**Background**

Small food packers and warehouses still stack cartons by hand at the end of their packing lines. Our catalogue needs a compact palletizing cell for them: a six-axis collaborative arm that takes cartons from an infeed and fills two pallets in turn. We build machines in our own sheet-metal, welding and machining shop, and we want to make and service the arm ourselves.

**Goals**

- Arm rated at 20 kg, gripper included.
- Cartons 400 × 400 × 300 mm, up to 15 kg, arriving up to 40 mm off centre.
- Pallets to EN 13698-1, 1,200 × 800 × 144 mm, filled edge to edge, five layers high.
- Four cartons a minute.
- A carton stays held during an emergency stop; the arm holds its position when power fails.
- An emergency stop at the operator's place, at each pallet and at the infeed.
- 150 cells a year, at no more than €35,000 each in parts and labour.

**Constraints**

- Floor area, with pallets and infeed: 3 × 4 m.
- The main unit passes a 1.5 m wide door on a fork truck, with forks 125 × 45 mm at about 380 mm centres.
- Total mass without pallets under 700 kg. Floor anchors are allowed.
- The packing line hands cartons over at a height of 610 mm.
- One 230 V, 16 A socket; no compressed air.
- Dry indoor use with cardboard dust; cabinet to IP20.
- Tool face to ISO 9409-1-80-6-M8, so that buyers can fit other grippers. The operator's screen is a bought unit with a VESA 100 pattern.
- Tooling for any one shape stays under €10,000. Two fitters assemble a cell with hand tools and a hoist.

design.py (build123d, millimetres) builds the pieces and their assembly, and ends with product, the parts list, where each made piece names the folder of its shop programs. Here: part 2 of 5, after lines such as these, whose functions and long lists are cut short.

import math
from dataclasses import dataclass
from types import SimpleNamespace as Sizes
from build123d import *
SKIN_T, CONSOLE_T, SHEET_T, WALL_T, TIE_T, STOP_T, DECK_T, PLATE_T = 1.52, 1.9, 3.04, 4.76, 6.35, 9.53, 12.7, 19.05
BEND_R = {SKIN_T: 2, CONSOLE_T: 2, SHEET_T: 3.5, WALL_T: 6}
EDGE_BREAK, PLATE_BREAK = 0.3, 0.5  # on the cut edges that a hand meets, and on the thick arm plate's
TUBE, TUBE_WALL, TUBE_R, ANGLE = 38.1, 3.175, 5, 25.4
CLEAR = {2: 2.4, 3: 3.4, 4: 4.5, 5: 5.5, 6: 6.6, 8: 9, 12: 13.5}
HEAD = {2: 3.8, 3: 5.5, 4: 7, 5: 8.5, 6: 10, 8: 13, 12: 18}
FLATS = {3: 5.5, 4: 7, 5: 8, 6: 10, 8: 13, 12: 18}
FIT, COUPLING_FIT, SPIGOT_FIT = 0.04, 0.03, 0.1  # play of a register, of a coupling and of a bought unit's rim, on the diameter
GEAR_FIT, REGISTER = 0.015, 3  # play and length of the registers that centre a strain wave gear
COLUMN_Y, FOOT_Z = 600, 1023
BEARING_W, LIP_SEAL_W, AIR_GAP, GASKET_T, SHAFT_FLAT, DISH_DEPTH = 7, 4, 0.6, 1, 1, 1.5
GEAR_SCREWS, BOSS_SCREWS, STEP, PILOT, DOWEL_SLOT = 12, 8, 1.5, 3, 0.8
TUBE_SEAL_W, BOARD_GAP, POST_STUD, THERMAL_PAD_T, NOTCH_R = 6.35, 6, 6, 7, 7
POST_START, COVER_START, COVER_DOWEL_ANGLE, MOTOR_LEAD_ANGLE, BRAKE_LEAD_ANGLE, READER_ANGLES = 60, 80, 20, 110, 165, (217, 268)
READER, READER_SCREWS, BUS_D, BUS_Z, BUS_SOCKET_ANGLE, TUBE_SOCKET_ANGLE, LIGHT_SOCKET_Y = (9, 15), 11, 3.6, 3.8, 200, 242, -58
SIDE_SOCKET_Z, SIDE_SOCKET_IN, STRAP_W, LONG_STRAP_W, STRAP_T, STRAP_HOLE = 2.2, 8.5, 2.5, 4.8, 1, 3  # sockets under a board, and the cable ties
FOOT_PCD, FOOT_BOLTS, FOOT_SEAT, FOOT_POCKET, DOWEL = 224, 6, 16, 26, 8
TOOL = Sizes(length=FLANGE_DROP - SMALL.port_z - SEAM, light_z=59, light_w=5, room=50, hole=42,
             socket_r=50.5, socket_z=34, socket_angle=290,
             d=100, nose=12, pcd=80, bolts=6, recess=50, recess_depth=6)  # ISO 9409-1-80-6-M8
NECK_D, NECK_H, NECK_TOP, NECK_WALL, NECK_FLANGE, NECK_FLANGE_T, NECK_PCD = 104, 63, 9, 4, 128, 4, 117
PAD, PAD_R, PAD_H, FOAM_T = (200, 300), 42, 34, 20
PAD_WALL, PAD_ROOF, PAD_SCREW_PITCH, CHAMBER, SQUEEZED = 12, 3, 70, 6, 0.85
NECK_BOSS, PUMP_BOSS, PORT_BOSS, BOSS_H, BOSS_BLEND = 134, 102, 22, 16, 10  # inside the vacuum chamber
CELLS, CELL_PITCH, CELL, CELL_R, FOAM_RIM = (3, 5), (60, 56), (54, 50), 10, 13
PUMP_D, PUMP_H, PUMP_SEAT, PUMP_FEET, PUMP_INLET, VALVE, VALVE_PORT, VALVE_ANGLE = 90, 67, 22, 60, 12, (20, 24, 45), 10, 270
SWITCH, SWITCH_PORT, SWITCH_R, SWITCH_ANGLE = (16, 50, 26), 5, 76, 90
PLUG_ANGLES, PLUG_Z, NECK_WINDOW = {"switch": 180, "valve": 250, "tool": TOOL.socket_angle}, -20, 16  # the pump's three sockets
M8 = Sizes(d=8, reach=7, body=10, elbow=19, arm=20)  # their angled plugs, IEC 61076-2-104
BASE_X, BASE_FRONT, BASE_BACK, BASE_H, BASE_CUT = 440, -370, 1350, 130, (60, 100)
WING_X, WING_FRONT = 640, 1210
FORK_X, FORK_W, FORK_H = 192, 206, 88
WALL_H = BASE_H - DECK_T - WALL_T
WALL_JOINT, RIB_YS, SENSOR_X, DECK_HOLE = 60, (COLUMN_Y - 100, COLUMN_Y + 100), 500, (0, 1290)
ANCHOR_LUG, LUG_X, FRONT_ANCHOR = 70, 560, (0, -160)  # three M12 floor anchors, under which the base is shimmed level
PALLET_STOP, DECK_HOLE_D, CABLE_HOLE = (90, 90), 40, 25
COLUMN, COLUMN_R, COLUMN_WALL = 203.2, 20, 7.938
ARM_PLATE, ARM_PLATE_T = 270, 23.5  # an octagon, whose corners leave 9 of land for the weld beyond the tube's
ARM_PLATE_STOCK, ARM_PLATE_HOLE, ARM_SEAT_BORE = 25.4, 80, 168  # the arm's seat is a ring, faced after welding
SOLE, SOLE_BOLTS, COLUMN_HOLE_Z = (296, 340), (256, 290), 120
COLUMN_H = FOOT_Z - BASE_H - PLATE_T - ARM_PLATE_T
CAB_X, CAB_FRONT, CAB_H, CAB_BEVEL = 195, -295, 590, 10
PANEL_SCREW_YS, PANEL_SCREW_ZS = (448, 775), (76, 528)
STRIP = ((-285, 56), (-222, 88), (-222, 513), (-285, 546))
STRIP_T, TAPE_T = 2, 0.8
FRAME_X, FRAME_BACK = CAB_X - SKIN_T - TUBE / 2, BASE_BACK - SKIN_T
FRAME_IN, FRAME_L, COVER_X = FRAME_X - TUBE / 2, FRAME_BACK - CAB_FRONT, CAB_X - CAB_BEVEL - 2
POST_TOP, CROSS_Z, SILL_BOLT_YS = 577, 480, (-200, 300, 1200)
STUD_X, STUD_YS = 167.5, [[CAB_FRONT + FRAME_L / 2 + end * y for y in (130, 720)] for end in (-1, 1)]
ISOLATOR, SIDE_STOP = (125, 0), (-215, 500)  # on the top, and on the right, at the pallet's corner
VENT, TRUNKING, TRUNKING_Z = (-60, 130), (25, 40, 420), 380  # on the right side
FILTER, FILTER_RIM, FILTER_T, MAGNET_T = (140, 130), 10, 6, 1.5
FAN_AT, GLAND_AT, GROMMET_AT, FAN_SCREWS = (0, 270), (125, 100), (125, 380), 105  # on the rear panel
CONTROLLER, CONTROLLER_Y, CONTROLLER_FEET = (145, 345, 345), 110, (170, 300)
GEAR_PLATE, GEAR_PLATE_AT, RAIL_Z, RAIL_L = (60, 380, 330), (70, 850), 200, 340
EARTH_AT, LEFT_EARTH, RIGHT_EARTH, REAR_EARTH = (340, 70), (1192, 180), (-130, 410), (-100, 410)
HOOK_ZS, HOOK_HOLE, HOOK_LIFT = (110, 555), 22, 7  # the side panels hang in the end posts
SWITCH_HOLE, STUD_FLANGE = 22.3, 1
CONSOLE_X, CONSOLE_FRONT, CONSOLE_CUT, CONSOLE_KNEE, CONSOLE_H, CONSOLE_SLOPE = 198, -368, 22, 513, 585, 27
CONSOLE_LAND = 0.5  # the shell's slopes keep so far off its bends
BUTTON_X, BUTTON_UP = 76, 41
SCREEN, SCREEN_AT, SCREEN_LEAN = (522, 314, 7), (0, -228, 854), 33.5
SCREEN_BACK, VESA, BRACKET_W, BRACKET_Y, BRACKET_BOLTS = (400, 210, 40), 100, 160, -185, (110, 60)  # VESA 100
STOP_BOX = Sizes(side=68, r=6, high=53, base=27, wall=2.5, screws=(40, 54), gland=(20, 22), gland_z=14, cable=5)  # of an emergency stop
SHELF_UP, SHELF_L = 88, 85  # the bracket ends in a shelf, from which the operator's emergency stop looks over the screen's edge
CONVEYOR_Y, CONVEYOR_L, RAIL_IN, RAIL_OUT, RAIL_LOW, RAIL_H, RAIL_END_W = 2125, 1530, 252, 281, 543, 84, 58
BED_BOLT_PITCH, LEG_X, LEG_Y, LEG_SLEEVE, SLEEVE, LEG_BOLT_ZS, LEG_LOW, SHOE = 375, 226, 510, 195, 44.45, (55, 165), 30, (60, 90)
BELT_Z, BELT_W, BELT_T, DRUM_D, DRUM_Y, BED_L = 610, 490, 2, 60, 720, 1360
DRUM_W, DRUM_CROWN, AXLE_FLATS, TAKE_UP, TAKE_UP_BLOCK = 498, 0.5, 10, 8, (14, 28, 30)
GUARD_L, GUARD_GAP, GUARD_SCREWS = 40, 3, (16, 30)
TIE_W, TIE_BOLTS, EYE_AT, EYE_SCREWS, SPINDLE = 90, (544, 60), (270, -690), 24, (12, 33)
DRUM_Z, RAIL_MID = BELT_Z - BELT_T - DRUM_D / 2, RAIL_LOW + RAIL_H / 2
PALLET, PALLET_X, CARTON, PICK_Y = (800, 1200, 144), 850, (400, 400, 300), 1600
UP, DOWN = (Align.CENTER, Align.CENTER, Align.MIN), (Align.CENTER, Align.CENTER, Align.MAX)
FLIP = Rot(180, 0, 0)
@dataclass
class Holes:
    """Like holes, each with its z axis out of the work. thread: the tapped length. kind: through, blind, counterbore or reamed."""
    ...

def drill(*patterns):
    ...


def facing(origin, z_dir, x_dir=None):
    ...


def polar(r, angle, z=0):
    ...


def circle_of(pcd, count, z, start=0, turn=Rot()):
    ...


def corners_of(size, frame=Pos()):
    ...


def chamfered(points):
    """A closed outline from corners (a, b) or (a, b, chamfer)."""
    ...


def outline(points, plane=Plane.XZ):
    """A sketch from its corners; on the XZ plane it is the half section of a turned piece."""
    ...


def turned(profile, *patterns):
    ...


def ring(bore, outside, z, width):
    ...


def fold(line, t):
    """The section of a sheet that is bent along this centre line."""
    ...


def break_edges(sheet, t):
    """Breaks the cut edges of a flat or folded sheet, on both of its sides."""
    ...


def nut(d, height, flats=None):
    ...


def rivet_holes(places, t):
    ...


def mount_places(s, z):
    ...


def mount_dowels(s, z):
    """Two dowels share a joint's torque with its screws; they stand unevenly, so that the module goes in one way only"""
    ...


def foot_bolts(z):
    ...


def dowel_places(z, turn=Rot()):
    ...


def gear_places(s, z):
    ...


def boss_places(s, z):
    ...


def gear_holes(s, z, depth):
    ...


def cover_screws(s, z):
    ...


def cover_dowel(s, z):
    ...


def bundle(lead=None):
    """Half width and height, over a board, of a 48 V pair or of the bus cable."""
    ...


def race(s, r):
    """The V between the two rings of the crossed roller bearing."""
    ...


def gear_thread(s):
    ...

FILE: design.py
def roller_outer_ring(s):
    r, face, nose, register = s.roller_pitch / 2 + 0.05, s.seat - s.roller_flange, s.gear_d / 2, (s.register - GEAR_FIT) / 2
    profile = [(r, s.roller0 + 0.5), (nose, s.roller0 + 0.5, 0.5), (nose, face), ((s.mouth - SPIGOT_FIT) / 2, face), ((s.mouth - SPIGOT_FIT) / 2, s.seat, 0.5), (nose, s.seat),
               (nose, s.roller1), (register, s.roller1), (register, s.roller1 + REGISTER, 0.3), (s.teeth_d / 2 + 0.5, s.roller1 + REGISTER),
               (s.teeth_d / 2 + 0.5, s.roller1 - 0.5), (r, s.roller1 - 0.5), *race(s, r)[::-1]]
    with BuildPart() as piece:
        revolve(outline(profile), Axis.Z)
        drill(Holes(mount_places(s, face), CLEAR[s.mount_screw[0]], s.roller_flange), Holes(gear_places(s, s.roller1), s.gear_screw[0], gear_thread(s)))
        with BuildSketch(*mount_dowels(s, face)):  # radial slots: the rim centres the ring, and the dowels take only torque
            SlotCenterToCenter(DOWEL_SLOT, s.mount_dowel[0] + FIT)
        extrude(amount=-s.roller_flange, mode=Mode.SUBTRACT)
    return piece.part


def roller_inner_ring(s):
    r = s.roller_pitch / 2
    profile = [(s.boss_bore / 2, s.roller0, 0.6), (r, s.roller0), *race(s, r), (r, s.roller1), (s.boss_bore / 2, s.roller1, 0.6)]
    return turned(profile, Holes(boss_places(s, s.roller0), CLEAR[s.boss_screw[0]], s.roller1 - s.roller0))


def circular_spline(s):
    r, register = 0.501 * s.teeth_d, s.register / 2  # the fine teeth are smooth faces
    profile = [(r, s.gear0 - REGISTER), (register - GEAR_FIT / 2, s.gear0 - REGISTER, 0.3), (register - GEAR_FIT / 2, s.gear0), (s.gear_d / 2, s.gear0, 0.5), (s.gear_d / 2, s.gear1, 0.5),
               (register, s.gear1, 0.3), (register, s.nose0 - 0.5), (r, s.nose0 - 0.5)]
    return turned(profile, gear_holes(s, s.gear1, s.gear_w))


def flexspline(s):
    r, t, z, boss, top = 0.4965 * s.teeth_d, 0.012 * s.teeth_d, s.roller1, s.boss_d / 2, s.cam1
    profile = [(s.boss_bore / 2, z), (boss, z), (boss, z + 1), (r - t / 2, z + 1, 3 * t), (r - t / 2, s.cam0 - t), (r, s.cam0), (r, top), (r - 1.5 * t, top),
               (r - 1.5 * t, z + 1 + t, 2.4 * t), (boss, z + 1 + t), (boss, z + s.boss_t), (s.boss_bore / 2, z + s.boss_t, 0.6)]
    return turned(profile, Holes(boss_places(s, z), CLEAR[s.boss_screw[0]], s.boss_t))


def keyed_bore(s, z0, z1):
    """The D-shaped bore that takes a flat of the motor shaft."""
    with BuildSketch(Plane.XY.offset(z0)) as bore:
        Circle(s.hub / 2)
        with Locations((s.hub / 2 + FIT / 2, 0)):
            Rectangle(2 * SHAFT_FLAT, s.hub, mode=Mode.SUBTRACT)
    extrude(bore.sketch, z1 - z0, mode=Mode.SUBTRACT)


def wave_generator(s):
    """The recess in its hub takes the circlip, and then the seal that runs on the cable tube. The cam is oval; it is drawn round"""
    r, balls, seal, front = 0.475 * s.teeth_d, 0.41 * s.teeth_d, s.tube_seal / 2, s.shaft0 - TUBE_SEAL_W - 0.4
    with BuildPart() as piece:
        revolve(outline([(0, s.groove1), (seal, s.groove1), (seal, front, 0.3), (seal + 3, front), (seal + 3, s.cam0), (balls - 1.5, s.cam0), (balls - 1.5, s.cam0 + 2), (balls + 1.5, s.cam0 + 2),
                         (balls + 1.5, s.cam0), (r, s.cam0, 0.5), (r, s.cam1), (s.hub / 2, s.cam1, 0.3), (s.hub / 2, s.cam1 - 1.5), (0, s.cam1 - 1.5)]), Axis.Z)
        keyed_bore(s, s.groove1, s.cam1)
    return piece.part


def circlip(s):
    """Its gap lies toward -y; it is fitted with the gap on the shaft's flat."""
    c, inner = s.clip, s.clip.groove / 2
    across = c.gap / 2 + c.hole
    with BuildPart() as piece:
        with BuildSketch() as flat:
            with Locations((0, 0.2 * c.back)):
                Circle(inner + 0.8 * c.back)
            with Locations((-across, -0.6 * inner), (across, -0.6 * inner)):
                Rectangle(2 * c.hole, inner + c.lug, align=(Align.CENTER, Align.MAX))
            Circle(inner + c.lug, mode=Mode.INTERSECT)
            Circle(inner, mode=Mode.SUBTRACT)
            Rectangle(c.gap, inner + 2 * c.lug, align=(Align.CENTER, Align.MAX), mode=Mode.SUBTRACT)
            fillet(flat.vertices(), 0.15 * c.back)
            down = math.sqrt((inner + c.lug - c.hole) ** 2 - across ** 2)
            with Locations((-across, -down), (across, -down)):
                Circle(c.hole / 2, mode=Mode.SUBTRACT)  # for the pliers
        extrude(amount=c.t)
    return piece.part


def stator(s):
    return turned([(s.gap_d / 2, s.stack0), (s.motor_d / 2, s.stack0), (s.motor_d / 2, s.stack1, 0.4), (s.gap_d / 2, s.stack1)])


def windings(s):
    inner, outer = s.gap_d / 2 + 1.3, s.motor_d / 2 - 2.2
    with BuildPart() as piece:
        for z, way in ((s.stack0, -1), (s.stack1, 1)):
            revolve(outline([(inner, z), (outer, z), (outer, z + way * s.coil, 0.6), (inner, z + way * s.coil, 0.6)]), Axis.Z)
            with Locations(*circle_of(inner + outer, 18, z + way * s.coil)):  # between the coils
                Box(outer - inner + 2, 1, 1.5 * s.coil, mode=Mode.SUBTRACT)
    return piece.part


def rotor(s):
    r = s.gap_d / 2 - AIR_GAP
    return turned([(s.rotor_bore / 2, s.stack0 - 1.5), (r, s.stack0 - 1.5), (r, s.stack1 + 1.5), (s.rotor_bore / 2, s.stack1 + 1.5, 0.5)])


def inner_ring(bore, outside, width):
    return turned([(bore / 2, 0, 0.3), (bore / 2 + 0.16 * (outside - bore), 0), (bore / 2 + 0.16 * (outside - bore), width), (bore / 2, width, 0.3)])


def outer_ring(bore, outside, width):
    """The outer ring with the balls and shields."""
    r, land = bore / 2 + 0.16 * (outside - bore) + 0.05, outside / 2 - 0.16 * (outside - bore)
    return turned([(r, 0.3), (land, 0.3), (land, 0), (outside / 2, 0, 0.3), (outside / 2, width, 0.3), (land, width), (land, width - 0.3), (r, width - 0.3)])


def lip_seal(bore, outside, z, width):
    a, b = bore / 2, outside / 2
    return turned([(a + 0.5, z), (b, z), (b, z + width), (b - 1, z + width), (b - 1, z + 1), (a + 1.5, z + 1), (a + 1, z + 0.75 * width), (a, z + 0.75 * width), (a, z + 0.5 * width)])


def output_seal(s):
    return lip_seal(s.seal_d, s.mouth, 0.3, s.seal_w)


def shaft_seal(s):
    """It keeps the gear's grease out of the motor, and is fitted with its lip toward the gear."""
    return lip_seal(s.journal, s.journal + 7, 0, LIP_SEAL_W)


def tube_seal(s):
    """It keeps the gear's grease out of the hollow motor shaft, and so from brake and encoders."""
    return lip_seal(s.tube_d, s.tube_seal, 0, TUBE_SEAL_W)


def brake_disc_z(s):
    return s.cover0 + 0.1, s.cover0 + 0.1 + s.brake_t / 6


def brake(s):
    """Friction flange, armature and coil body, drawn released. The springs push the disc along its flat onto the flange."""
    hole, r, rim, (z0, z1) = s.hub / 2 + 3.5, s.brake_d / 2, (s.casing_d - SPIGOT_FIT) / 2, brake_disc_z(s)
    with BuildPart() as piece:
        revolve(outline([(hole, s.back1), (rim, s.back1), (rim, s.cover0, 0.3), (r, s.cover0), (r, s.back1 + s.brake_t, 0.5), (hole, s.back1 + s.brake_t), (hole, z1 + 0.1),
                         (r - 2, z1 + 0.1), (r - 2, z0 - 0.1), (hole, z0 - 0.1)]), Axis.Z)
        drill(Holes(cover_screws(s, s.cover0), CLEAR[s.post], s.brake_flange), Holes([cover_dowel(s, s.cover0)], s.cover_dowel[0] + SPIGOT_FIT, s.brake_flange))
        with BuildSketch(Plane.XY.offset(s.back1)):  # the motor's leads pass here
            with Locations(polar(s.lead_r + 10, MOTOR_LEAD_ANGLE)):
                SlotOverall(20 + s.lead_d, s.lead_d + 3)
        extrude(amount=s.brake_flange, mode=Mode.SUBTRACT)
    return piece.part


def brake_disc(s):
    hub, (z0, z1), top = s.hub / 2 + 3, brake_disc_z(s), s.back1 + s.brake_t - 1
    with BuildPart() as piece:
        revolve(outline([(0, s.back1 + 1), (hub, s.back1 + 1), (hub, z0), (s.brake_d / 2 - 3, z0), (s.brake_d / 2 - 3, z1), (hub, z1), (hub, top), (0, top)]), Axis.Z)
        keyed_bore(s, s.back1, top)
    return piece.part


def motor_encoder_ring(s):
    return ring(s.ring_seat, s.ring_d, s.ring0, s.ring_t)


def output_encoder_ring(s):
    """Its collar is the shoulder of the tube's bearing."""
    r, top = s.tail[0] / 2, s.ring1 + s.ring_t
    return turned([(r, s.ring1), (s.ring_d / 2, s.ring1), (s.ring_d / 2, top), (r + 1.3, top), (r + 1.3, s.plate0), (r, s.plate0)])


def reader(s, z):
    """A read head that hangs from the encoder plate down to its ring at z."""
    with BuildPart() as piece:
        Box(*READER, s.plate0 - z, align=DOWN)
        with Locations((-READER[0] / 2, 0)):  # it comes near its own ring only
            Box(4, READER[1], s.plate0 - z - s.ring_t, align=DOWN, mode=Mode.SUBTRACT)
        drill(Holes([Pos(0, side * READER_SCREWS / 2) for side in (-1, 1)], 2, min(s.plate0 - z, 5)))
    return piece.part


def motor_encoder_reader(s):
    return reader(s, s.ring0)


def output_encoder_reader(s):
    return reader(s, s.ring1)


def cable_guard(bore, length=4):
    r = bore / 2
    return turned([(r - 0.8, -length), (r, -length), (r, 0), (r + 1.5, 0), (r + 1.5, 1), (r - 0.8, 1, 0.6)])


def cable_tie(s, lead=None):
    half, high = bundle(lead)
    with BuildPart() as piece:
        with BuildSketch(Plane.YZ):
            with Locations((0, (high - s.board_t) / 2)):
                RectangleRounded(2 * (half + STRAP_T), high + s.board_t + 2 * STRAP_T, 2 * STRAP_T)
                RectangleRounded(2 * half, high + s.board_t, STRAP_T, mode=Mode.SUBTRACT)
        extrude(amount=STRAP_W / 2, both=True)
        with Locations((0, 0, high)):  # the ratchet
            Box(4.7, 3.6, 3.6, align=UP)
    return piece.part


def harness_tie(s):
    """It goes round the encoder plate's skirt, and holds the harness there, so that neither its weight nor the next joint's twist reaches the board."""
    with BuildPart() as piece:
        with BuildSketch():
            for t, mode in ((STRAP_T, Mode.ADD), (0, Mode.SUBTRACT)):
                r, corner = s.skirt_r + t, Vector(s.skirt_r + max(s.port_lead.d, BUS_D) + t, bundle(s.port_lead)[0] + t)
                touch = polar(r, math.degrees(math.atan2(corner.Y, corner.X) + math.acos(r / corner.length))).position
                Circle(r, mode=mode)
                Polygon((touch.X, -touch.Y), (corner.X, -corner.Y), (corner.X, corner.Y), (touch.X, touch.Y), align=None, mode=mode)
        extrude(amount=LONG_STRAP_W / 2, both=True)
        with Locations((-s.skirt_r - STRAP_T / 2, 0)):  # the ratchet
            Box(5, 7, 8, align=(Align.MAX, Align.CENTER, Align.CENTER))
    return piece.part


def thermal_pad(s):
    """It leads the bridge's heat from the board into the encoder plate, and is drawn at its free thickness."""
    wide, inner, outer = s.pad
    with BuildPart() as piece:
        with Locations(polar((inner + outer) / 2, MOTOR_LEAD_ANGLE)):
            Box(outer - inner, wide, THERMAL_PAD_T, align=UP)
    return piece.part


# ================================================================ Gripper
def neck_profile():
    r, pilot, end = NECK_D / 2, (TOOL.recess - FIT) / 2, NECK_H + NECK_FLANGE_T
    return [(TOOL.hole / 2 - 2, -5, 0.5), (pilot, -5, 0.5), (pilot, 0), (r, 0, 0.5), (r, NECK_H), (NECK_FLANGE / 2 - 0.1, NECK_H, 0.3), (NECK_FLANGE / 2 - 0.1, end, 0.5),
            (r - NECK_WALL, end, 0.5), (r - NECK_WALL, NECK_TOP), (TOOL.hole / 2 - 2, NECK_TOP, 0.5)]


def neck_screws(z):
    return circle_of(NECK_PCD, 6, z, 0, FLIP)


def pump_sockets(r=PUMP_D / 2):
    return [polar(r, angle, PLUG_Z) * Rot(0, 90, 0) for angle in PLUG_ANGLES.values()]


def neck_windows():
    """The plugs go through them into the pump once the gripper is bolted on, and the pump's air leaves round the plugs"""
    return Holes([Pos(0, 0, NECK_H) * place for place in pump_sockets(NECK_D / 2)], NECK_WINDOW, NECK_WALL + 1)


def neck_holes():
    return [Holes(circle_of(TOOL.pcd, TOOL.bolts, 0, 30, FLIP), CLEAR[8], NECK_TOP), Holes([polar(TOOL.pcd / 2, 0) * FLIP], DOWEL + 0.2, NECK_TOP),
            Holes(neck_screws(NECK_H), CLEAR[4], NECK_FLANGE_T), neck_windows()]


def make_gripper_neck():
    return turned(neck_profile(), *neck_holes())


def pad_plan(inset=0.0):
    with BuildSketch() as plan:
        RectangleRounded(PAD[0] - 2 * inset, PAD[1] - 2 * inset, PAD_R - inset)
    return plan.sketch


def boss_plan():
    """The roof is thick under the neck's screws and under both ports."""
    with BuildSketch() as plan:
        Circle(NECK_BOSS / 2)
        SlotCenterToCenter(2 * SWITCH_R, PORT_BOSS, rotation=SWITCH_ANGLE)
        fillet([v for v in plan.vertices() if PORT_BOSS < abs(v.Y) < NECK_BOSS / 2], BOSS_BLEND)
    return plan.sketch


def pad_screws(z):
    x, y = [(side - PAD_WALL) / 2 for side in PAD]
    return [place for size in ((2 * x, PAD_SCREW_PITCH), (2 * x, 3 * PAD_SCREW_PITCH), (PAD_SCREW_PITCH, 2 * y)) for place in corners_of(size, Pos(0, 0, z))]


def cells():
    return [tuple(place.position)[:2] for place in GridLocations(*CELL_PITCH, *CELLS).local_locations]


def pump_feet(z):
    return circle_of(PUMP_FEET, 2, z)


def gripper_holes():
    roof = PAD_H - CHAMBER
    ports = [Holes([polar(SWITCH_R, angle) * FLIP], d, BOSS_H, 8) for d, angle in ((SWITCH_PORT, SWITCH_ANGLE), (VALVE_PORT, VALVE_ANGLE))]
    return [Holes(neck_screws(NECK_FLANGE_T), 4, 9, 7.5, "blind"), *ports,
            Holes(pump_feet(roof), CLEAR[4], roof - PUMP_SEAT), Holes([Pos(0, 0, roof)], PUMP_INLET, roof - PUMP_SEAT), Holes(pad_screws(PAD_H), 4, 13, 10, "blind")]


def make_gripper_body():
    with BuildPart() as piece:
        extrude(pad_plan(), PAD_H)
        extrude(Pos(0, 0, PAD_ROOF) * pad_plan(PAD_WALL), PAD_H, mode=Mode.SUBTRACT)  # vacuum chamber
        extrude(boss_plan(), BOSS_H)
        Cylinder(PUMP_BOSS / 2, PAD_H - CHAMBER, align=UP)
        Cylinder(NECK_FLANGE / 2, NECK_FLANGE_T, align=UP, mode=Mode.SUBTRACT)
        Cylinder(PUMP_D / 2 + 1, PUMP_SEAT, align=UP, mode=Mode.SUBTRACT)
        drill(*gripper_holes())
    return piece.part


def make_gripper_gasket():
    with BuildPart() as piece:
        extrude(pad_plan(), GASKET_T)
        extrude(pad_plan(PAD_WALL), GASKET_T, mode=Mode.SUBTRACT)
        drill(Holes(pad_screws(GASKET_T), CLEAR[4], GASKET_T))
    return piece.part


def suction_blank():
    with BuildPart() as piece:
        extrude(pad_plan(), SHEET_T)
    return piece.part


def suction_holes():
    return [Holes(pad_screws(SHEET_T), CLEAR[4], SHEET_T, countersink=9), Holes([Pos(*cell, SHEET_T) for cell in cells()], 5, SHEET_T, SHEET_T)]


def make_suction_plate():
    with BuildPart() as piece:
        add(suction_blank())
        drill(*suction_holes())
    return piece.part


def make_foam_pad():
    """Fifteen cells of 386 cm2 in all. Corrugated board lets about 4.8 l/min a kPa through them, so the pump settles at 16 kPa: 620 N.
    The arm lifts only when the switch sees 15 kPa: 580 N, or 540 N with one cell open. In an emergency stop from full speed, at 6.8 m/s2
    and a friction of 0.5, a carton of 15 kg needs 350 N and one of 16 kg 375 N; it peels with 16 N m, and the pad bears 38."""
    with BuildPart() as piece:
        extrude(pad_plan(), FOAM_T)
        with BuildSketch():
            with Locations(*cells()):
                RectangleRounded(*CELL, CELL_R)
            add(pad_plan(FOAM_RIM), mode=Mode.INTERSECT)
        extrude(amount=FOAM_T, mode=Mode.SUBTRACT)
    return piece.part


PUMP = Pos(0, 0, PUMP_SEAT) * FLIP


def make_vacuum_pump():
    """One seal in its sole takes in the inlet and both screws. Its sockets lie flush in its side, so that it slides into the neck."""
    with BuildPart() as piece:
        Cylinder(PUMP_D / 2, PUMP_H, align=UP)
        chamfer(piece.edges().filter_by(GeomType.CIRCLE).sort_by(Axis.Z)[-1], 4)
        drill(Holes([place * FLIP for place in pump_feet(0)], 4, 8), Holes([FLIP], PUMP_INLET, 8), Holes(seen_from(PUMP, pump_sockets()), M8.d, M8.reach + 0.5))
    return piece.part


def make_pump_plug():
    """Its lead leaves toward +x."""
    with BuildPart() as piece:
        revolve(outline([(0, -M8.reach), (M8.d / 2, -M8.reach, 0.4), (M8.d / 2, 0), (M8.body / 2, 0), (M8.body / 2, M8.elbow + M8.body / 2, 2), (0, M8.elbow + M8.body / 2)]), Axis.Z)
        with BuildSketch(Plane.YZ):
            with Locations((0, M8.elbow)):
                Circle(M8.body / 2 - 1)
        extrude(amount=M8.arm)
    return piece.part


def make_flow_valve():
    """Its ball shuts a cell that lies open, on a flap's gap or beyond the carton's edge"""
    with BuildPart() as piece:
        with BuildSketch():
            RegularPolygon(FLATS[5] / 2, 6, major_radius=False)
        extrude(amount=4)
        Cylinder(2.5, 6, align=DOWN)
        Hole(1.3)
    return piece.part


def ported(size, d):
    """A valve or switch with a threaded port underneath."""
    with BuildPart() as piece:
        Box(*size, align=UP)
        fillet(piece.edges().filter_by(Axis.Z), 3)
        Cylinder(d / 2, 6, align=DOWN)
        Cylinder(d / 2 - 1.3, 6, align=DOWN, mode=Mode.SUBTRACT)
    return piece.part


def make_release_valve():
    return ported(VALVE, VALVE_PORT)


def make_vacuum_switch():
    return ported(SWITCH, SWITCH_PORT)


# ================================================================ Base: a welded box with two fork channels
def base_side(inset=0.0):
    """The right half of the base's outline, from the front to the back of the wing."""
    lean = math.atan2(BASE_CUT[1], BASE_CUT[0])
    return [(BASE_X - BASE_CUT[0] - inset * math.tan(lean / 2), BASE_FRONT + inset), (BASE_X - inset, BASE_FRONT + BASE_CUT[1] + inset * math.tan(math.pi / 4 - lean / 2)),
            (BASE_X - inset, WING_FRONT + inset), (WING_X - inset, WING_FRONT + inset), (WING_X - inset, BASE_BACK - 2 * inset)]


def both_sides(points):
    return [(-x, y) for x, y in points[::-1]] + list(points)


def base_plate(t):
    with BuildPart() as piece:
        with BuildSketch() as plan:
            Polygon(*both_sides(base_side()), align=None)
            fillet([v for v in plan.vertices() if v.Y < 0 or abs(v.X) > BASE_X + 1 and v.Y < BASE_BACK - 1], BEND_R[WALL_T] + WALL_T)
            fillet([v for v in plan.vertices() if abs(v.Y - WING_FRONT) < 1 and abs(v.X) < BASE_X + 1], BEND_R[WALL_T])
        extrude(amount=t)
    return piece.part


def make_floor_plate():
    lugs = [(side * LUG_X, BASE_BACK + ANCHOR_LUG / 2) for side in (-1, 1)]
    with BuildPart() as piece:
        add(base_plate(WALL_T))
        with BuildSketch():
            with Locations(*[(x, BASE_BACK) for x, _ in lugs]):
                RectangleRounded(ANCHOR_LUG, 2 * ANCHOR_LUG, 15)
        extrude(amount=WALL_T)
        break_edges(piece, WALL_T)
        drill(Holes([Pos(*at, WALL_T) for at in (*lugs, FRONT_ANCHOR)], CLEAR[12] + 0.5, WALL_T))
    return piece.part


def sole_bolts(frame):
    return corners_of(SOLE_BOLTS, frame) + [frame * Pos(i * SOLE_BOLTS[0] / 2, j * SOLE_BOLTS[1] / 2) for i, j in ((1, 0), (-1, 0), (0, 1), (0, -1))]


def sill_bolts(z):
    return [Pos(side * FRAME_X, y, z) for side in (-1, 1) for y in SILL_BOLT_YS]


def gear_plate_bolts(z):
    return [Pos(GEAR_PLATE_AT[0] + 35, GEAR_PLATE_AT[1] + y, z) for y in (40, GEAR_PLATE[1] - 40)]


def deck_holes():
    small = corners_of(CONTROLLER_FEET, Pos(0, CONTROLLER_Y, DECK_T)) + gear_plate_bolts(DECK_T)
    return [Holes(sole_bolts(Pos(0, COLUMN_Y, DECK_T)), 12, DECK_T, DECK_T), Holes(sill_bolts(DECK_T), 8, DECK_T, DECK_T), Holes(small, 6, DECK_T, DECK_T)]


def make_deck():
    with BuildPart() as piece:
        add(base_plate(DECK_T))
        drill(Holes([Pos(*FRONT_ANCHOR, DECK_T)], DECK_HOLE_D, DECK_T))
        break_edges(piece, DECK_T)
        drill(Holes([Pos(*DECK_HOLE, DECK_T)], DECK_HOLE_D, DECK_T), *deck_holes())
    return piece.part


FRONT_WALL_LINE = both_sides(base_side(WALL_T / 2)[:2] + [(BASE_X - WALL_T / 2, WALL_JOINT)])
WING_WALL_LINE = [(BASE_X - WALL_T / 2, WALL_JOINT)] + base_side(WALL_T / 2)[2:]
CHANNEL_LINE = both_sides([((FORK_W + WALL_T) / 2, FORK_H + WALL_T / 2), ((FORK_W + WALL_T) / 2, 0)])


def make_front_wall():
    with BuildPart() as piece:
        extrude(fold(FRONT_WALL_LINE, WALL_T), WALL_H, dir=(0, 0, 1))
        with Locations((-FORK_X, BASE_FRONT), (FORK_X, BASE_FRONT)):
            Box(FORK_W, 4 * WALL_T, FORK_H, align=UP, mode=Mode.SUBTRACT)
        break_edges(piece, WALL_T)
    return piece.part


def sensor_hole():
    return Holes([facing((SENSOR_X, WING_FRONT, WALL_H / 2), (0, -1, 0))], 18, WALL_T, WALL_T)


def make_wing_wall():
    with BuildPart() as piece:
        extrude(fold(WING_WALL_LINE, WALL_T), WALL_H, dir=(0, 0, 1))
        break_edges(piece, WALL_T)
        drill(sensor_hole())
    return piece.part


def cross_wall(half, spare):
    with BuildPart() as piece:
        with BuildSketch():
            Rectangle(2 * half, WALL_H, align=(Align.CENTER, Align.MIN))
            with Locations((-FORK_X, 0), (FORK_X, 0)):
                Rectangle(FORK_W + 2 * spare, FORK_H + spare, align=(Align.CENTER, Align.MIN), mode=Mode.SUBTRACT)
        extrude(amount=WALL_T)
    return piece.part


def make_rear_wall():
    with BuildPart() as piece:
        add(cross_wall(WING_X, 0))
        break_edges(piece, WALL_T)
    return piece.part


def make_base_rib():
    return cross_wall(BASE_X - WALL_T - 10, WALL_T)


def make_fork_channel():
    with BuildPart() as piece:
        extrude(fold(CHANNEL_LINE, WALL_T), BASE_BACK - BASE_FRONT - 2 * WALL_T, dir=(0, 0, 1))
    return piece.part


def make_pallet_stop():
    """It stands proud of the sensor, and leaves room for a socket wrench"""
    with BuildPart() as piece:
        with BuildSketch():
            RectangleRounded(*PALLET_STOP, 6)
            Circle(18, mode=Mode.SUBTRACT)
        extrude(amount=STOP_T)
    return piece.part


def make_pallet_sensor():
    with BuildPart() as piece:
        with BuildSketch():
            RegularPolygon(12, 6, major_radius=False)
        extrude(amount=4)
        Cylinder(8, 6, align=UP)
        Cylinder(9, 45, align=DOWN)
    return piece.part


# ================================================================ Column and cabinet
def square_tube(side, wall, radius, length, *patterns):
    with BuildPart() as piece:
        with BuildSketch():
            RectangleRounded(side, side, radius)
            RectangleRounded(side - 2 * wall, side - 2 * wall, radius - wall, mode=Mode.SUBTRACT)
        extrude(amount=length)
        drill(*patterns)
    return piece.part


def side_holes(side, heights, d, depth, thread=0):
    """Holes in the +x wall of an upright tube."""
    return Holes([facing((side / 2, 0, z), (1, 0, 0)) for z in heights], d, depth, thread)


def bolt_holes(heights, d):
    """The head passes the near wall of the tube, and clamps the far one."""
    return [side_holes(TUBE, heights, CLEAR[d] + 1, TUBE), side_holes(TUBE, heights, HEAD[d] + 3, TUBE_WALL)]


COLUMN_HOLES = side_holes(COLUMN, [COLUMN_HOLE_Z], CABLE_HOLE, COLUMN_WALL)
SILL_HOLES = bolt_holes([y - CAB_FRONT for y in SILL_BOLT_YS], 8)
HOOK_HOLES = Holes([facing((0, TUBE / 2, z - TUBE), (0, 1, 0)) for z in HOOK_ZS], HOOK_HOLE, TUBE)
POST_HOLES = [rivet_holes([facing((TUBE / 2, 0, z - TUBE), (1, 0, 0)) for z in PANEL_SCREW_ZS], TUBE_WALL), HOOK_HOLES]
FRONT_POST_HOLES = [*bolt_holes([z - TUBE for z in PANEL_SCREW_ZS], 6), HOOK_HOLES]


def make_column():
    return square_tube(COLUMN, COLUMN_WALL, COLUMN_R, COLUMN_H, COLUMN_HOLES)


def sole_holes():
    return Holes(sole_bolts(Pos(0, 0, PLATE_T)), CLEAR[12], PLATE_T)


def make_column_sole():
    with BuildPart() as piece:
        with BuildSketch():
            RectangleRounded(*SOLE, 15)
        extrude(amount=PLATE_T)
        drill(sole_holes())
    return piece.part


def arm_plate_holes():
    """Most stand over the column's wall or its weld, so all are blind, and end within the plate."""
    return [Holes(foot_bolts(ARM_PLATE_T), 12, 20, 17, "blind"), Holes(dowel_places(ARM_PLATE_T), DOWEL, DOWEL + 0.5, kind="reamed")]


def arm_plate_blank():
    with BuildPart() as piece:
        with BuildSketch() as plan:
            RegularPolygon(ARM_PLATE / 2, 8, major_radius=False)
            fillet(plan.vertices(), COLUMN_R)
            Circle(ARM_PLATE_HOLE / 2, mode=Mode.SUBTRACT)
        extrude(amount=ARM_PLATE_STOCK)
    return piece.part


def make_arm_plate():
    with BuildPart() as piece:
        add(arm_plate_blank())
        add(ring(ARM_SEAT_BORE, 2 * ARM_PLATE, ARM_PLATE_T, ARM_PLATE_STOCK), mode=Mode.SUBTRACT)
        chamfer([edge for face in piece.faces().filter_by(Plane.XY).sort_by(Axis.Z)[:2] for edge in face.outer_wire().edges()], PLATE_BREAK)
        drill(*arm_plate_holes())
    return piece.part


def make_frame_sill():
    return square_tube(TUBE, TUBE_WALL, TUBE_R, FRAME_L, *SILL_HOLES)


def make_frame_post():
    return square_tube(TUBE, TUBE_WALL, TUBE_R, POST_TOP - TUBE, *POST_HOLES)


def make_front_post():
    return square_tube(TUBE, TUBE_WALL, TUBE_R, POST_TOP - TUBE, *FRONT_POST_HOLES)


def make_frame_tie():
    return square_tube(TUBE, TUBE_WALL, TUBE_R, 2 * FRAME_IN)


def angle_holes():
    return Holes([facing((STUD_X - FRAME_IN + TUBE_WALL, 0, y - CAB_FRONT), (0, -1, 0)) for ys in STUD_YS for y in ys], CLEAR[5] + 3, TUBE_WALL)


def make_top_angle():
    with BuildPart() as piece:
        with BuildSketch():
            Polygon((0, 0), (ANGLE, 0), (ANGLE, TUBE_WALL), (TUBE_WALL, TUBE_WALL), (TUBE_WALL, ANGLE), (0, ANGLE), align=None)
        extrude(amount=FRAME_L)
        drill(angle_holes())
    return piece.part


def bracket_holes(frame, t):
    return Holes(corners_of(BRACKET_BOLTS, frame), CLEAR[6] + 0.4, t), Holes([frame], CABLE_HOLE, t)


def make_screen_bridge():
    with BuildPart() as piece:
        Box(2 * (FRAME_IN - TUBE_WALL), BRACKET_BOLTS[1] + 40, WALL_T, align=UP)
        drill(*bracket_holes(Pos(0, 0, WALL_T), WALL_T))
    return piece.part


def top_cover(end, switches, *patterns):
    """One half of the cabinet's top; its origin lies on the column's axis."""
    with BuildPart() as piece:
        with BuildSketch():
            with Locations((0, (end - COLUMN_Y) / 2)):
                Rectangle(2 * COVER_X, abs(end - COLUMN_Y) - 0.4)
            RectangleRounded(COLUMN + 3, COLUMN + 3, COLUMN_R + 1.5, mode=Mode.SUBTRACT)
            with Locations(*[(x, y - COLUMN_Y) for x, y in switches]):
                Circle(SWITCH_HOLE / 2, mode=Mode.SUBTRACT)
        extrude(amount=SKIN_T)
        break_edges(piece, SKIN_T)
        drill(*patterns)
    return piece.part


def make_front_cover():
    return top_cover(CAB_FRONT, [ISOLATOR], *bracket_holes(Pos(0, BRACKET_Y - COLUMN_Y, SKIN_T), SKIN_T))


def make_rear_cover():
    return top_cover(BASE_BACK, [])


# A side panel is drawn with x outward from its outer face, y up from the deck and z along the cabinet
PANEL_LINE = [(-SKIN_T / 2, 0.5), (-SKIN_T / 2, CAB_H - CAB_BEVEL - 0.6), (-SKIN_T / 2 - CAB_BEVEL, CAB_H - 0.6)]
LEFT_PANEL = facing((-CAB_X, CAB_FRONT, BASE_H), (0, 1, 0), (-1, 0, 0))
RIGHT_PANEL = facing((CAB_X, BASE_BACK, BASE_H), (0, -1, 0), (1, 0, 0))
REAR_PANEL = facing((0, BASE_BACK, BASE_H), (0, -1, 0), (1, 0, 0))


def on_side(side, y, z):
    return facing((side * CAB_X, y, BASE_H + z), (side, 0, 0), (0, side, 0))


def on_back(x, z):
    return facing((x, BASE_BACK, BASE_H + z), (0, 1, 0), (-1, 0, 0))


def panel_screws(side):
    return [on_side(side, y, z) for y in PANEL_SCREW_YS for z in PANEL_SCREW_ZS]

def rear_screws():
    return [on_back(side * FRAME_X, z) for side in (-1, 1) for z in PANEL_SCREW_ZS]


def seen_from(frame, places):
    return [frame.inverse() * place for place in places]


def make_left_panel():
    with BuildPart() as piece:
        extrude(fold(PANEL_LINE, SKIN_T), BASE_BACK - CAB_FRONT, dir=(0, 0, 1))
        break_edges(piece, SKIN_T)
        drill(Holes(seen_from(LEFT_PANEL, panel_screws(-1)), CLEAR[6] + 1, SKIN_T))
    return piece.part


def make_right_panel():
    with BuildPart() as piece:
        extrude(fold(PANEL_LINE, SKIN_T), BASE_BACK - CAB_FRONT, dir=(0, 0, 1))
        with BuildSketch(Plane(RIGHT_PANEL.inverse() * on_side(1, *VENT))):  # air inlet
            with GridLocations(0, 12, 1, 9):
                SlotOverall(110, 6)
        extrude(amount=-SKIN_T, mode=Mode.SUBTRACT)
        break_edges(piece, SKIN_T)
        drill(Holes(seen_from(RIGHT_PANEL, panel_screws(1)), CLEAR[6] + 1, SKIN_T), Holes(seen_from(RIGHT_PANEL, [on_side(1, *SIDE_STOP)]), SWITCH_HOLE, SKIN_T))
    return piece.part


def make_panel_hook():
    """Its origin lies on the panel's inner face, on the axis of the post's hole; the nose drops behind the post's wall"""
    throat = TUBE_WALL + 0.6
    with BuildPart() as piece:
        extrude(outline([(0, 1.5), (0, -9), (throat, -9), (throat, -15, 1.5), (14, -15, 3), (14, 1.5, 3)], Plane.XY), TIE_T, dir=(0, 0, 1))
    return piece.part


def make_rear_panel():
    half = CAB_X - SKIN_T - 0.3
    with BuildPart() as piece:
        with BuildSketch():
            Polygon(*chamfered([(-half, 0.5), (half, 0.5), (half, CAB_H - SKIN_T - 0.2, CAB_BEVEL), (-half, CAB_H - SKIN_T - 0.2, CAB_BEVEL)]), align=None)
            for row in range(-4, 5):  # the fan's grille
                with Locations((FAN_AT[0], FAN_AT[1] + 12 * row)):
                    SlotOverall(round(2 * math.sqrt(57 ** 2 - (12 * row) ** 2)), 6, mode=Mode.SUBTRACT)
        extrude(amount=SKIN_T)
        break_edges(piece, SKIN_T)
        drill(Holes(seen_from(REAR_PANEL, rear_screws()), CLEAR[6] + 1, SKIN_T), Holes(corners_of((FAN_SCREWS, FAN_SCREWS), Pos(*FAN_AT, SKIN_T)), CLEAR[4], SKIN_T),
              Holes([Pos(*GLAND_AT, SKIN_T)], 20.2, SKIN_T), Holes([Pos(*GROMMET_AT, SKIN_T)], CABLE_HOLE, SKIN_T))
    return piece.part


def make_name_strip():
    with BuildPart() as piece:
        extrude(outline([(y - CAB_FRONT, z) for y, z in STRIP], Plane.XY), STRIP_T, dir=(0, 0, 1))
    return piece.part


def make_mounting_tape():
    with BuildPart() as piece:
        Box(50, STRIP[2][1] - STRIP[1][1], TAPE_T, align=UP)
    return piece.part


# ================================================================ Console and screen; the console's origin is on the deck at the cabinet's front
CONSOLE_DEPTH = CAB_FRONT - CONSOLE_FRONT


def console_plan(inset):
    cut = CONSOLE_CUT + inset * math.tan(math.pi / 8)
    return both_sides([(CONSOLE_X - cut, inset - CONSOLE_DEPTH), (CONSOLE_X - inset, cut - CONSOLE_DEPTH), (CONSOLE_X - inset, 0)])


def console_roof(y):
    """Height of the underside of the console's top."""
    return min(CONSOLE_KNEE + (y + CONSOLE_DEPTH - CONSOLE_T) / math.tan(math.radians(CONSOLE_SLOPE)), CONSOLE_H - CONSOLE_T)


CONSOLE_LINE = console_plan(CONSOLE_T / 2)
CONSOLE_BROW = CONSOLE_T - CONSOLE_DEPTH + (CONSOLE_H - CONSOLE_T - CONSOLE_KNEE) * math.tan(math.radians(CONSOLE_SLOPE))
SLOPE = Pos(0, CONSOLE_T - CONSOLE_DEPTH, CONSOLE_KNEE) * Rot(90 - CONSOLE_SLOPE, 0, 0)  # underside of the button face
HOOD = facing((CONSOLE_T - CONSOLE_X, 0, 0), (1, 0, 0), (0, 1, 0))
HOOD_LINE = [tuple((SLOPE * Pos(0, 0, CONSOLE_T / 2)).position)[1:],
             (CONSOLE_BROW - CONSOLE_T / 2 * math.tan(math.radians(45 - CONSOLE_SLOPE / 2)), CONSOLE_H - CONSOLE_T / 2), (-SHEET_T, CONSOLE_H - CONSOLE_T / 2)]


def make_console_shell():
    a, b, c = [Vector(*p) for p in console_plan(CONSOLE_T)[3:]]
    lead, way = BEND_R[CONSOLE_T] * math.tan(math.pi / 8), (b - a).normalized()
    with BuildPart() as piece:
        extrude(fold(CONSOLE_LINE, CONSOLE_T), CONSOLE_H, dir=(0, 0, 1))
        with BuildPart(mode=Mode.SUBTRACT):  # the upper edge follows the top, square to each face
            long, shoulder = (b - a).length, console_roof((b - way * (lead + CONSOLE_LAND)).Y)
            with BuildSketch(Plane(a, x_dir=way, z_dir=way.cross(Vector(0, 0, 1)))):
                Polygon((-5, CONSOLE_KNEE), (lead + CONSOLE_LAND, CONSOLE_KNEE), (long - lead - CONSOLE_LAND, shoulder), (long - lead, shoulder), (long - lead, CONSOLE_H), (-5, CONSOLE_H), align=None)
            extrude(amount=5, both=True)
            with Locations((0, -CONSOLE_DEPTH, CONSOLE_KNEE)):
                Box(2 * a.X, 3 * CONSOLE_T, CONSOLE_H, align=UP)
            with BuildSketch(Plane.YZ.offset(c.X)):
                Polygon((b.Y - 5, shoulder), (b.Y + lead + CONSOLE_LAND, shoulder), (CONSOLE_BROW + 1, console_roof(0)), (0, console_roof(0)), (0, CONSOLE_H), (b.Y - 5, CONSOLE_H), align=None)
            extrude(amount=5, both=True)
            mirror(about=Plane.YZ)
        break_edges(piece, CONSOLE_T)
    return piece.part


def button_places():
    return [SLOPE * Pos(side * BUTTON_X, BUTTON_UP, CONSOLE_T) for side in (-1, 1)]


def make_console_top():
    a, b, _ = console_plan(CONSOLE_T)[3:]
    rise = (b[1] - a[1]) / math.sin(math.radians(CONSOLE_SLOPE))
    with BuildPart() as piece:
        extrude(fold(HOOD_LINE, CONSOLE_T), 2 * b[0], dir=(0, 0, 1))
        for side in (-1, 1):
            extrude(outline([(side * a[0], 0), (side * b[0], 0), (side * b[0], rise)], Plane(HOOD.inverse() * SLOPE)), 2 * CONSOLE_T, both=True, mode=Mode.SUBTRACT)
        break_edges(piece, CONSOLE_T)
        drill(Holes(seen_from(HOOD, button_places()), 22.2, CONSOLE_T))
    return piece.part


def console_back_holes():
    return rivet_holes([Pos(side * FRAME_X, z) * FLIP for side in (-1, 1) for z in PANEL_SCREW_ZS], SHEET_T)


def make_console_back():
    half = CONSOLE_X - CONSOLE_T
    with BuildPart() as piece:
        with BuildSketch():
            Polygon(*both_sides([(half, 0), (half, console_roof(0)), (COVER_X, CAB_H - SKIN_T)]), align=None)
            with Locations((0, CONSOLE_KNEE - 10)):  # a window to the buttons
                RectangleRounded(260, 130, 15, mode=Mode.SUBTRACT)
        extrude(amount=SHEET_T)
        break_edges(piece, SHEET_T)
        drill(console_back_holes())
    return piece.part


SCREEN_FRAME = Pos(*SCREEN_AT) * Rot(90 - SCREEN_LEAN, 0, 0)
BRACKET = facing((-BRACKET_W / 2, BRACKET_Y, BASE_H + CAB_H), (1, 0, 0), (0, 1, 0))
CONSOLE_STOP = SCREEN_FRAME * Pos(0, SHELF_UP, STOP_BOX.side / 2 - SCREEN_BACK[2] - SHELF_L) * Rot(-90, 0, 0)


def bracket_line():
    top, end = [(BRACKET.inverse() * SCREEN_FRAME * Pos(0, SHELF_UP - WALL_T / 2, -SCREEN_BACK[2] - back)).position for back in (WALL_T / 2, SHELF_L)]
    return [(BRACKET_BOLTS[1] / 2 + 20, WALL_T / 2), (top.X - (top.Y - WALL_T / 2) * math.tan(math.radians(SCREEN_LEAN)), WALL_T / 2), (top.X, top.Y), (end.X, end.Y)]


def vesa_screws():
    return corners_of((VESA, VESA), SCREEN_FRAME * Pos(0, 0, -SCREEN_BACK[2] - WALL_T) * FLIP)


def bracket_threads():
    return [Holes(seen_from(BRACKET, corners_of(BRACKET_BOLTS, Pos(0, BRACKET_Y, BASE_H + CAB_H) * FLIP)), 6, WALL_T, WALL_T),
            Holes(seen_from(BRACKET, corners_of(STOP_BOX.screws, CONSOLE_STOP)), 4, WALL_T, WALL_T)]


def make_screen_bracket():
    ways = [SCREEN_FRAME * Pos(0, 0, -SCREEN_BACK[2]), Pos(0, BRACKET_Y, BASE_H + CAB_H + WALL_T)]
    with BuildPart() as piece:
        extrude(fold(bracket_line(), WALL_T), BRACKET_W, dir=(0, 0, 1))
        drill(Holes(seen_from(BRACKET, vesa_screws()), 5, WALL_T), Holes(seen_from(BRACKET, ways), CABLE_HOLE, WALL_T), *bracket_threads())
    return piece.part


def make_touch_screen():
    with BuildPart() as piece:
        with BuildSketch():
            RectangleRounded(*SCREEN[:2], 5)
        extrude(amount=-SCREEN[2])
        with BuildSketch(Plane(FLIP).offset(SCREEN[2])):
            RectangleRounded(*SCREEN_BACK[:2], 30)
        extrude(amount=SCREEN_BACK[2] - SCREEN[2], taper=25)
        drill(Holes(corners_of((VESA, VESA), Pos(0, 0, -SCREEN_BACK[2]) * FLIP), 4, 10))
    return piece.part


# ================================================================ Bought electrics; a panel's outer face is z = 0
def make_lit_button():
    return turned([(0, -30), (10, -30), (10, -16), (11, -16), (11, 0), (14, 0), (14, 2.2, 0.8), (8.6, 2.2), (8.6, -3.4), (0, -3.4)])


def make_button_cap():
    return turned([(0, -3.4), (4, -3.4), (4, -0.3), (8.6, -0.3), (8.6, 2.5, 0.3), (0, 2.5)])


def make_button_nut():
    return nut(22, 3, 25)


def make_emergency_stop():
    with BuildPart() as piece:
        revolve(outline([(0, -13), (11, -13), (11, 0), (14.75, 0), (14.75, 11, 1), (9, 11), (9, 20), (20, 20, 1), (20, 39), (0, 39)]), Axis.Z)
        fillet(piece.edges().filter_by(GeomType.CIRCLE).sort_by(Axis.Z)[-1], 9)
    return piece.part


def make_stop_contacts():
    with BuildPart() as piece:
        with Locations((0, 0, -13)):
            Box(29.5, 29.5, 6, align=DOWN)
        with Locations((-5, 0, -19), (5, 0, -19)):
            Box(9.7, 38, 28, align=DOWN)
    return piece.part


def stop_shell(height):
    """One half of an emergency stop's box, open toward +z."""
    b = STOP_BOX
    with BuildPart() as shell:
        with BuildSketch():
            RectangleRounded(b.side, b.side, b.r)
        extrude(amount=height)
        offset(amount=-b.wall, openings=shell.faces().sort_by(Axis.Z)[-1])
    return shell.part


def make_stop_box():
    """Its gland looks along +y."""
    b, (d, length) = STOP_BOX, STOP_BOX.gland
    mouth = facing((0, b.side / 2 + length, b.gland_z), (0, 1, 0), (1, 0, 0))
    with BuildPart() as piece:
        add(stop_shell(b.base))
        with BuildSketch(Plane(mouth)):
            RegularPolygon(d / 2, 6, major_radius=False)
        extrude(amount=-length)
        drill(Holes([mouth], b.cable, length + b.wall), Holes(corners_of(b.screws, Pos(0, 0, b.wall)), CLEAR[4], b.wall))
    return piece.part


def make_stop_lid():
    """The four captive screws that come with it are left out"""
    with BuildPart() as piece:
        add(stop_shell(STOP_BOX.high - STOP_BOX.base))
        drill(Holes([FLIP], SWITCH_HOLE, STOP_BOX.wall))
    return piece.part


def make_isolator_knob():
    with BuildPart() as piece:
        Box(48, 48, 5, align=UP)
        fillet(piece.edges().filter_by(Axis.Z), 4)
        Cylinder(17, 12, align=UP)
        Box(9, 40, 27, align=UP)
        Cylinder(11, 13, align=DOWN)
    return piece.part


def make_isolator_contacts():
    with BuildPart() as piece:
        with Locations((0, 0, -13)):
            Box(44, 44, 36, align=DOWN)
        chamfer(piece.edges().filter_by(Axis.Z), 6)
    return piece.part


def make_mains_gland():
    with BuildPart() as piece:
        revolve(outline([(0, -9), (10, -9), (10, 0), (11.5, 0), (11.5, 26, 4), (0, 26)]), Axis.Z)
        with BuildSketch(Plane.XY, Plane.XY.offset(10)):
            RegularPolygon(12, 6, major_radius=False)
        extrude(amount=6)
        Hole(5)
    return piece.part


def make_gland_nut():
    return nut(20, 6, 26)


def grommet(t):
    """It is slit, and closes round each of the conveyor's four cables."""
    return turned([(0, 2), (15.5, 2, 0.8), (15.5, 0), (12.5, 0), (12.5, -t), (13.7, -t), (12.2, -t - 2.5), (0, -t - 2.5)],
                  Holes([Pos(4, 0, 2), Pos(0, -5, 2)], 5, t + 4.5), Holes([Pos(-4, 0, 2), Pos(0, 5, 2)], 4, t + 4.5))


def make_fan():
    with BuildPart() as piece:
        with BuildSketch():
            RectangleRounded(120, 120, 7)
            Circle(57.8, mode=Mode.SUBTRACT)
        extrude(amount=25)
        Cylinder(21, 24, align=UP)
        with PolarLocations(39, 4, 45):
            Box(40, 5, 3, align=UP)
        with Locations(*circle_of(74, 7, 14, 0, Rot(40, 0, 0))):
            Box(36, 22, 1.5)
        drill(Holes(corners_of((FAN_SCREWS, FAN_SCREWS), Pos(0, 0, 25)), 4.3, 25))
    return piece.part


def make_filter_magnet():
    """The frame by which the filter clings to the outside of the panel."""
    with BuildPart() as piece:
        with BuildSketch():
            RectangleRounded(*FILTER, 5)
            Rectangle(FILTER[0] - 2 * FILTER_RIM, FILTER[1] - 2 * FILTER_RIM, mode=Mode.SUBTRACT)
        extrude(amount=MAGNET_T)
    return piece.part


def make_filter_mat():
    with BuildPart() as piece:
        with BuildSketch(Plane.XY.offset(MAGNET_T)):
            RectangleRounded(*FILTER, 5)
        extrude(amount=FILTER_T)
    return piece.part


def make_trunking():
    """It leads the mains past the column."""
    with BuildPart() as piece:
        Box(*TRUNKING)
        Box(TRUNKING[0] - 3, TRUNKING[1] - 3, TRUNKING[2], mode=Mode.SUBTRACT)
    return piece.part


def make_controller():
    with BuildPart() as piece:
        Box(*CONTROLLER, align=UP)
        fillet(piece.edges().filter_by(Axis.X).group_by(Axis.Z)[-1], 15)
        Box(CONTROLLER_FEET[0] + 22, CONTROLLER[1] - 10, 3, align=UP)
        drill(Holes(corners_of(CONTROLLER_FEET, Pos(0, 0, 3)), CLEAR[6] + 0.4, 3))
        with BuildSketch(Plane.YZ.offset(CONTROLLER[0] / 2)):  # louvres
            with Locations((-90, 90)):
                with GridLocations(0, 10, 1, 8):
                    Rectangle(90, 4)
        extrude(amount=-3, mode=Mode.SUBTRACT)
    return piece.part


# The gear plate stands on the deck: x toward the left panel, y up, z toward the back
GEAR_FRAME = facing((*GEAR_PLATE_AT, BASE_H), (0, 1, 0), (-1, 0, 0))
GEAR_PLATE_LINE = [(-GEAR_PLATE[0], SHEET_T / 2), (-SHEET_T / 2, SHEET_T / 2), (-SHEET_T / 2, GEAR_PLATE[2])]
RAIL_FRAME = facing((0, RAIL_Z, GEAR_PLATE[1] / 2), (1, 0, 0), (0, 0, -1))
EARTH_FRAME = facing((0, EARTH_AT[1], EARTH_AT[0]), (1, 0, 0), (0, 0, -1))


def rail_screws(frame):
    return [frame * Pos(side * (RAIL_L / 2 - 12), 0) for side in (-1, 1)]


def gear_plate_threads():
    return Holes(rail_screws(RAIL_FRAME) + [EARTH_FRAME], 4, SHEET_T, SHEET_T)


def make_mounting_plate():
    with BuildPart() as piece:
        extrude(fold(GEAR_PLATE_LINE, SHEET_T), GEAR_PLATE[1], dir=(0, 0, 1))
        drill(Holes(seen_from(GEAR_FRAME, gear_plate_bolts(BASE_H + SHEET_T)), CLEAR[6] + 0.4, SHEET_T), gear_plate_threads())
    return piece.part


def make_din_rail():
    with BuildPart() as piece:  # EN 60715 TH 35 x 7.5
        extrude(outline(both_sides([(13.5, 0), (13.5, 6.5), (17.5, 6.5), (17.5, 7.5), (12.5, 7.5), (12.5, 1)]), Plane.YZ), RAIL_L / 2, both=True)
        drill(Holes(rail_screws(Pos(0, 0, 1)), CLEAR[4], 1))
    return piece.part


def rail_unit(width, height, depth):
    """A unit whose sprung foot grips both lips of the rail."""
    with BuildPart() as piece:
        with Locations((0, 0, 4.5)):
            Box(width, height, depth, align=UP)
        chamfer(piece.edges().filter_by(Axis.X).group_by(Axis.Z)[-1], 8)
        extrude(outline(both_sides([(15.5, 0), (15.5, 6.5), (17.5, 6.5), (17.5, 7.5)]), Plane.YZ), width, both=True, mode=Mode.SUBTRACT)
    return piece.part


def weld_stud(d, length):
    return turned([(0, 0), (d / 2 + 0.75, 0), (d / 2 + 0.75, STUD_FLANGE), (d / 2, STUD_FLANGE), (d / 2, length, 0.12 * d), (0, length)])


def make_flange_nut_m5():
    with BuildPart() as piece:
        add(nut(5, 5))
        revolve(outline([(2.5, 0), (5.9, 0), (5.9, 1), (2.5, 2)]), Axis.Z)
    return piece.part


def make_earth_lug():
    with BuildPart() as piece:
        Cylinder(4.5, 1, align=UP)
        with Locations((0, 6)):
            Box(5, 8, 1, align=UP)
        with Locations((0, 14)):
            Box(5, 10, 5, align=UP)
        Hole(2.15)
    return piece.part


# ================================================================ Conveyor; its origin is on the floor under the middle of the belt
SIDE_RAIL_LINE = [(RAIL_OUT - RAIL_IN, (SHEET_T - RAIL_H) / 2), (SHEET_T / 2, (SHEET_T - RAIL_H) / 2), (SHEET_T / 2, (RAIL_H - SHEET_T) / 2), (RAIL_OUT - RAIL_IN, (RAIL_H - SHEET_T) / 2)]
GUARD_Y, GUARD_LINE = PICK_Y - CARTON[1] / 2, [(-GUARD_L, SHEET_T / 2), (-SHEET_T / 2, SHEET_T / 2), (-SHEET_T / 2, BELT_Z + GUARD_GAP - RAIL_LOW - RAIL_H)]
BED_LINE = both_sides([(RAIL_IN - SHEET_T / 2, BELT_Z - BELT_T - SHEET_T / 2 - RAIL_MID), (RAIL_IN - SHEET_T / 2, -20)])


def side_rail_holes():
    """Holes in the flanges, for the legs' ties below, and for the carton's sensors, the nip guard and the stop's shelf above."""
    ties = [facing((TIE_BOLTS[0] / 2 - RAIL_IN, -RAIL_H / 2, i * LEG_Y + j * TIE_BOLTS[1] / 2), (0, -1, 0)) for i in (-1, 1) for j in (-1, 1)]
    on_top = lambda zs: [facing((EYE_AT[0] - RAIL_IN, RAIL_H / 2, z), (0, 1, 0)) for z in zs]
    return [Holes(ties, CLEAR[6] + 0.4, SHEET_T), Holes(on_top(j * EYE_SCREWS / 2 - y for y in (EYE_AT[1], PICK_Y - CONVEYOR_Y) for j in (-1, 1)), 3, SHEET_T, SHEET_T),
            Holes(on_top(end * (CONVEYOR_Y - GUARD_Y + back) for end in (-1, 1) for back in GUARD_SCREWS), 5, SHEET_T, SHEET_T)]


def make_conveyor_rail():
    with BuildPart() as piece:
        extrude(fold(SIDE_RAIL_LINE, SHEET_T), CONVEYOR_L / 2, both=True)
        break_edges(piece, SHEET_T)
        drill(Holes([facing((SHEET_T, 0, i * BED_BOLT_PITCH), (1, 0, 0)) for i in (-1, 0, 1)], CLEAR[6] + 0.4, SHEET_T), *side_rail_holes())
        with BuildSketch(Plane.YZ):  # the axles' flats slide in these slots
            with Locations((DRUM_Z - RAIL_MID, -DRUM_Y), (DRUM_Z - RAIL_MID, DRUM_Y)):
                RectangleRounded(AXLE_FLATS + 0.3, SPINDLE[0] + 2 * TAKE_UP, 1)
        extrude(amount=SHEET_T, mode=Mode.SUBTRACT)
    return piece.part


def make_rail_end():
    """It shuts the rail, and reaches inward over the drum's end, but stays below the belt there, so that a carton may come in off centre."""
    with BuildPart() as piece:
        with Locations((RAIL_OUT - RAIL_IN - RAIL_END_W / 2, 0)):
            Box(RAIL_END_W, RAIL_H, SHEET_T, align=UP)
        with Locations((0, BELT_Z - GUARD_GAP - RAIL_MID)):
            Box(RAIL_END_W, RAIL_H, 3 * SHEET_T, align=(Align.MAX, Align.MIN, Align.CENTER), mode=Mode.SUBTRACT)
        fillet(piece.edges().filter_by(Axis.Z).filter_by_position(Axis.X, -RAIL_END_W, 1), 5)
        drill(Holes([Pos(SHEET_T + DECK_T / 2, DRUM_Z - RAIL_MID, SHEET_T)], CLEAR[6] + 0.4, SHEET_T))
    return piece.part


def take_up_holes():
    long = TAKE_UP_BLOCK[1] - SPINDLE[0] / 2 + 1
    return [Holes([Pos(0, 0, DECK_T)], SPINDLE[0] + 0.5, DECK_T), Holes([facing((TAKE_UP_BLOCK[1], 0, DECK_T / 2), (1, 0, 0))], 6, long, long)]


def take_up_blank():
    behind, before, wide = TAKE_UP_BLOCK
    with BuildPart() as piece:
        with BuildSketch():
            with Locations(((before - behind) / 2, 0)):
                RectangleRounded(behind + before, wide, 3)
        extrude(amount=DECK_T)
    return piece.part


def make_take_up_block():
    """A screw through the rail's end draws it, and the axle with it, to tension and track the belt"""
    with BuildPart() as piece:
        add(take_up_blank())
        drill(*take_up_holes())
    return piece.part


def guard_screws():
    return [facing((-back, SHEET_T, side * EYE_AT[0]), (0, 1, 0)) for side in (-1, 1) for back in GUARD_SCREWS]


def make_nip_guard():
    """It covers the drive drum, and its lip stops the carton at the pick point"""
    with BuildPart() as piece:
        extrude(fold(GUARD_LINE, SHEET_T), RAIL_OUT, both=True)
        with Locations(*[(0, 0, side * RAIL_OUT) for side in (-1, 1)]):
            Box(16, RAIL_H, 2 * (RAIL_OUT - RAIL_IN + 1), mode=Mode.SUBTRACT)
        break_edges(piece, SHEET_T)
        drill(Holes(guard_screws(), CLEAR[5] + 0.5, SHEET_T))
    return piece.part


def bed_holes():
    return rivet_holes([facing((side * RAIL_IN, 0, i * BED_BOLT_PITCH), (side, 0, 0)) for side in (-1, 1) for i in (-1, 0, 1)], SHEET_T)


def make_slider_bed():
    with BuildPart() as piece:
        extrude(fold(BED_LINE, SHEET_T), BED_L / 2, both=True)
        break_edges(piece, SHEET_T)
        drill(bed_holes())
    return piece.part


def tie_holes():
    return Holes(corners_of(TIE_BOLTS, Pos(0, 0, TIE_T)), 6, TIE_T, TIE_T)


def make_leg_tie():
    with BuildPart() as piece:
        with BuildSketch():
            RectangleRounded(2 * RAIL_OUT, TIE_W, 4)
        extrude(amount=TIE_T)
        break_edges(piece, TIE_T)
        drill(tie_holes())
    return piece.part


LEG_L, SLEEVE_L, SLEEVE_WALL = RAIL_LOW - TIE_T - LEG_LOW, LEG_SLEEVE - WALL_T, 2.8
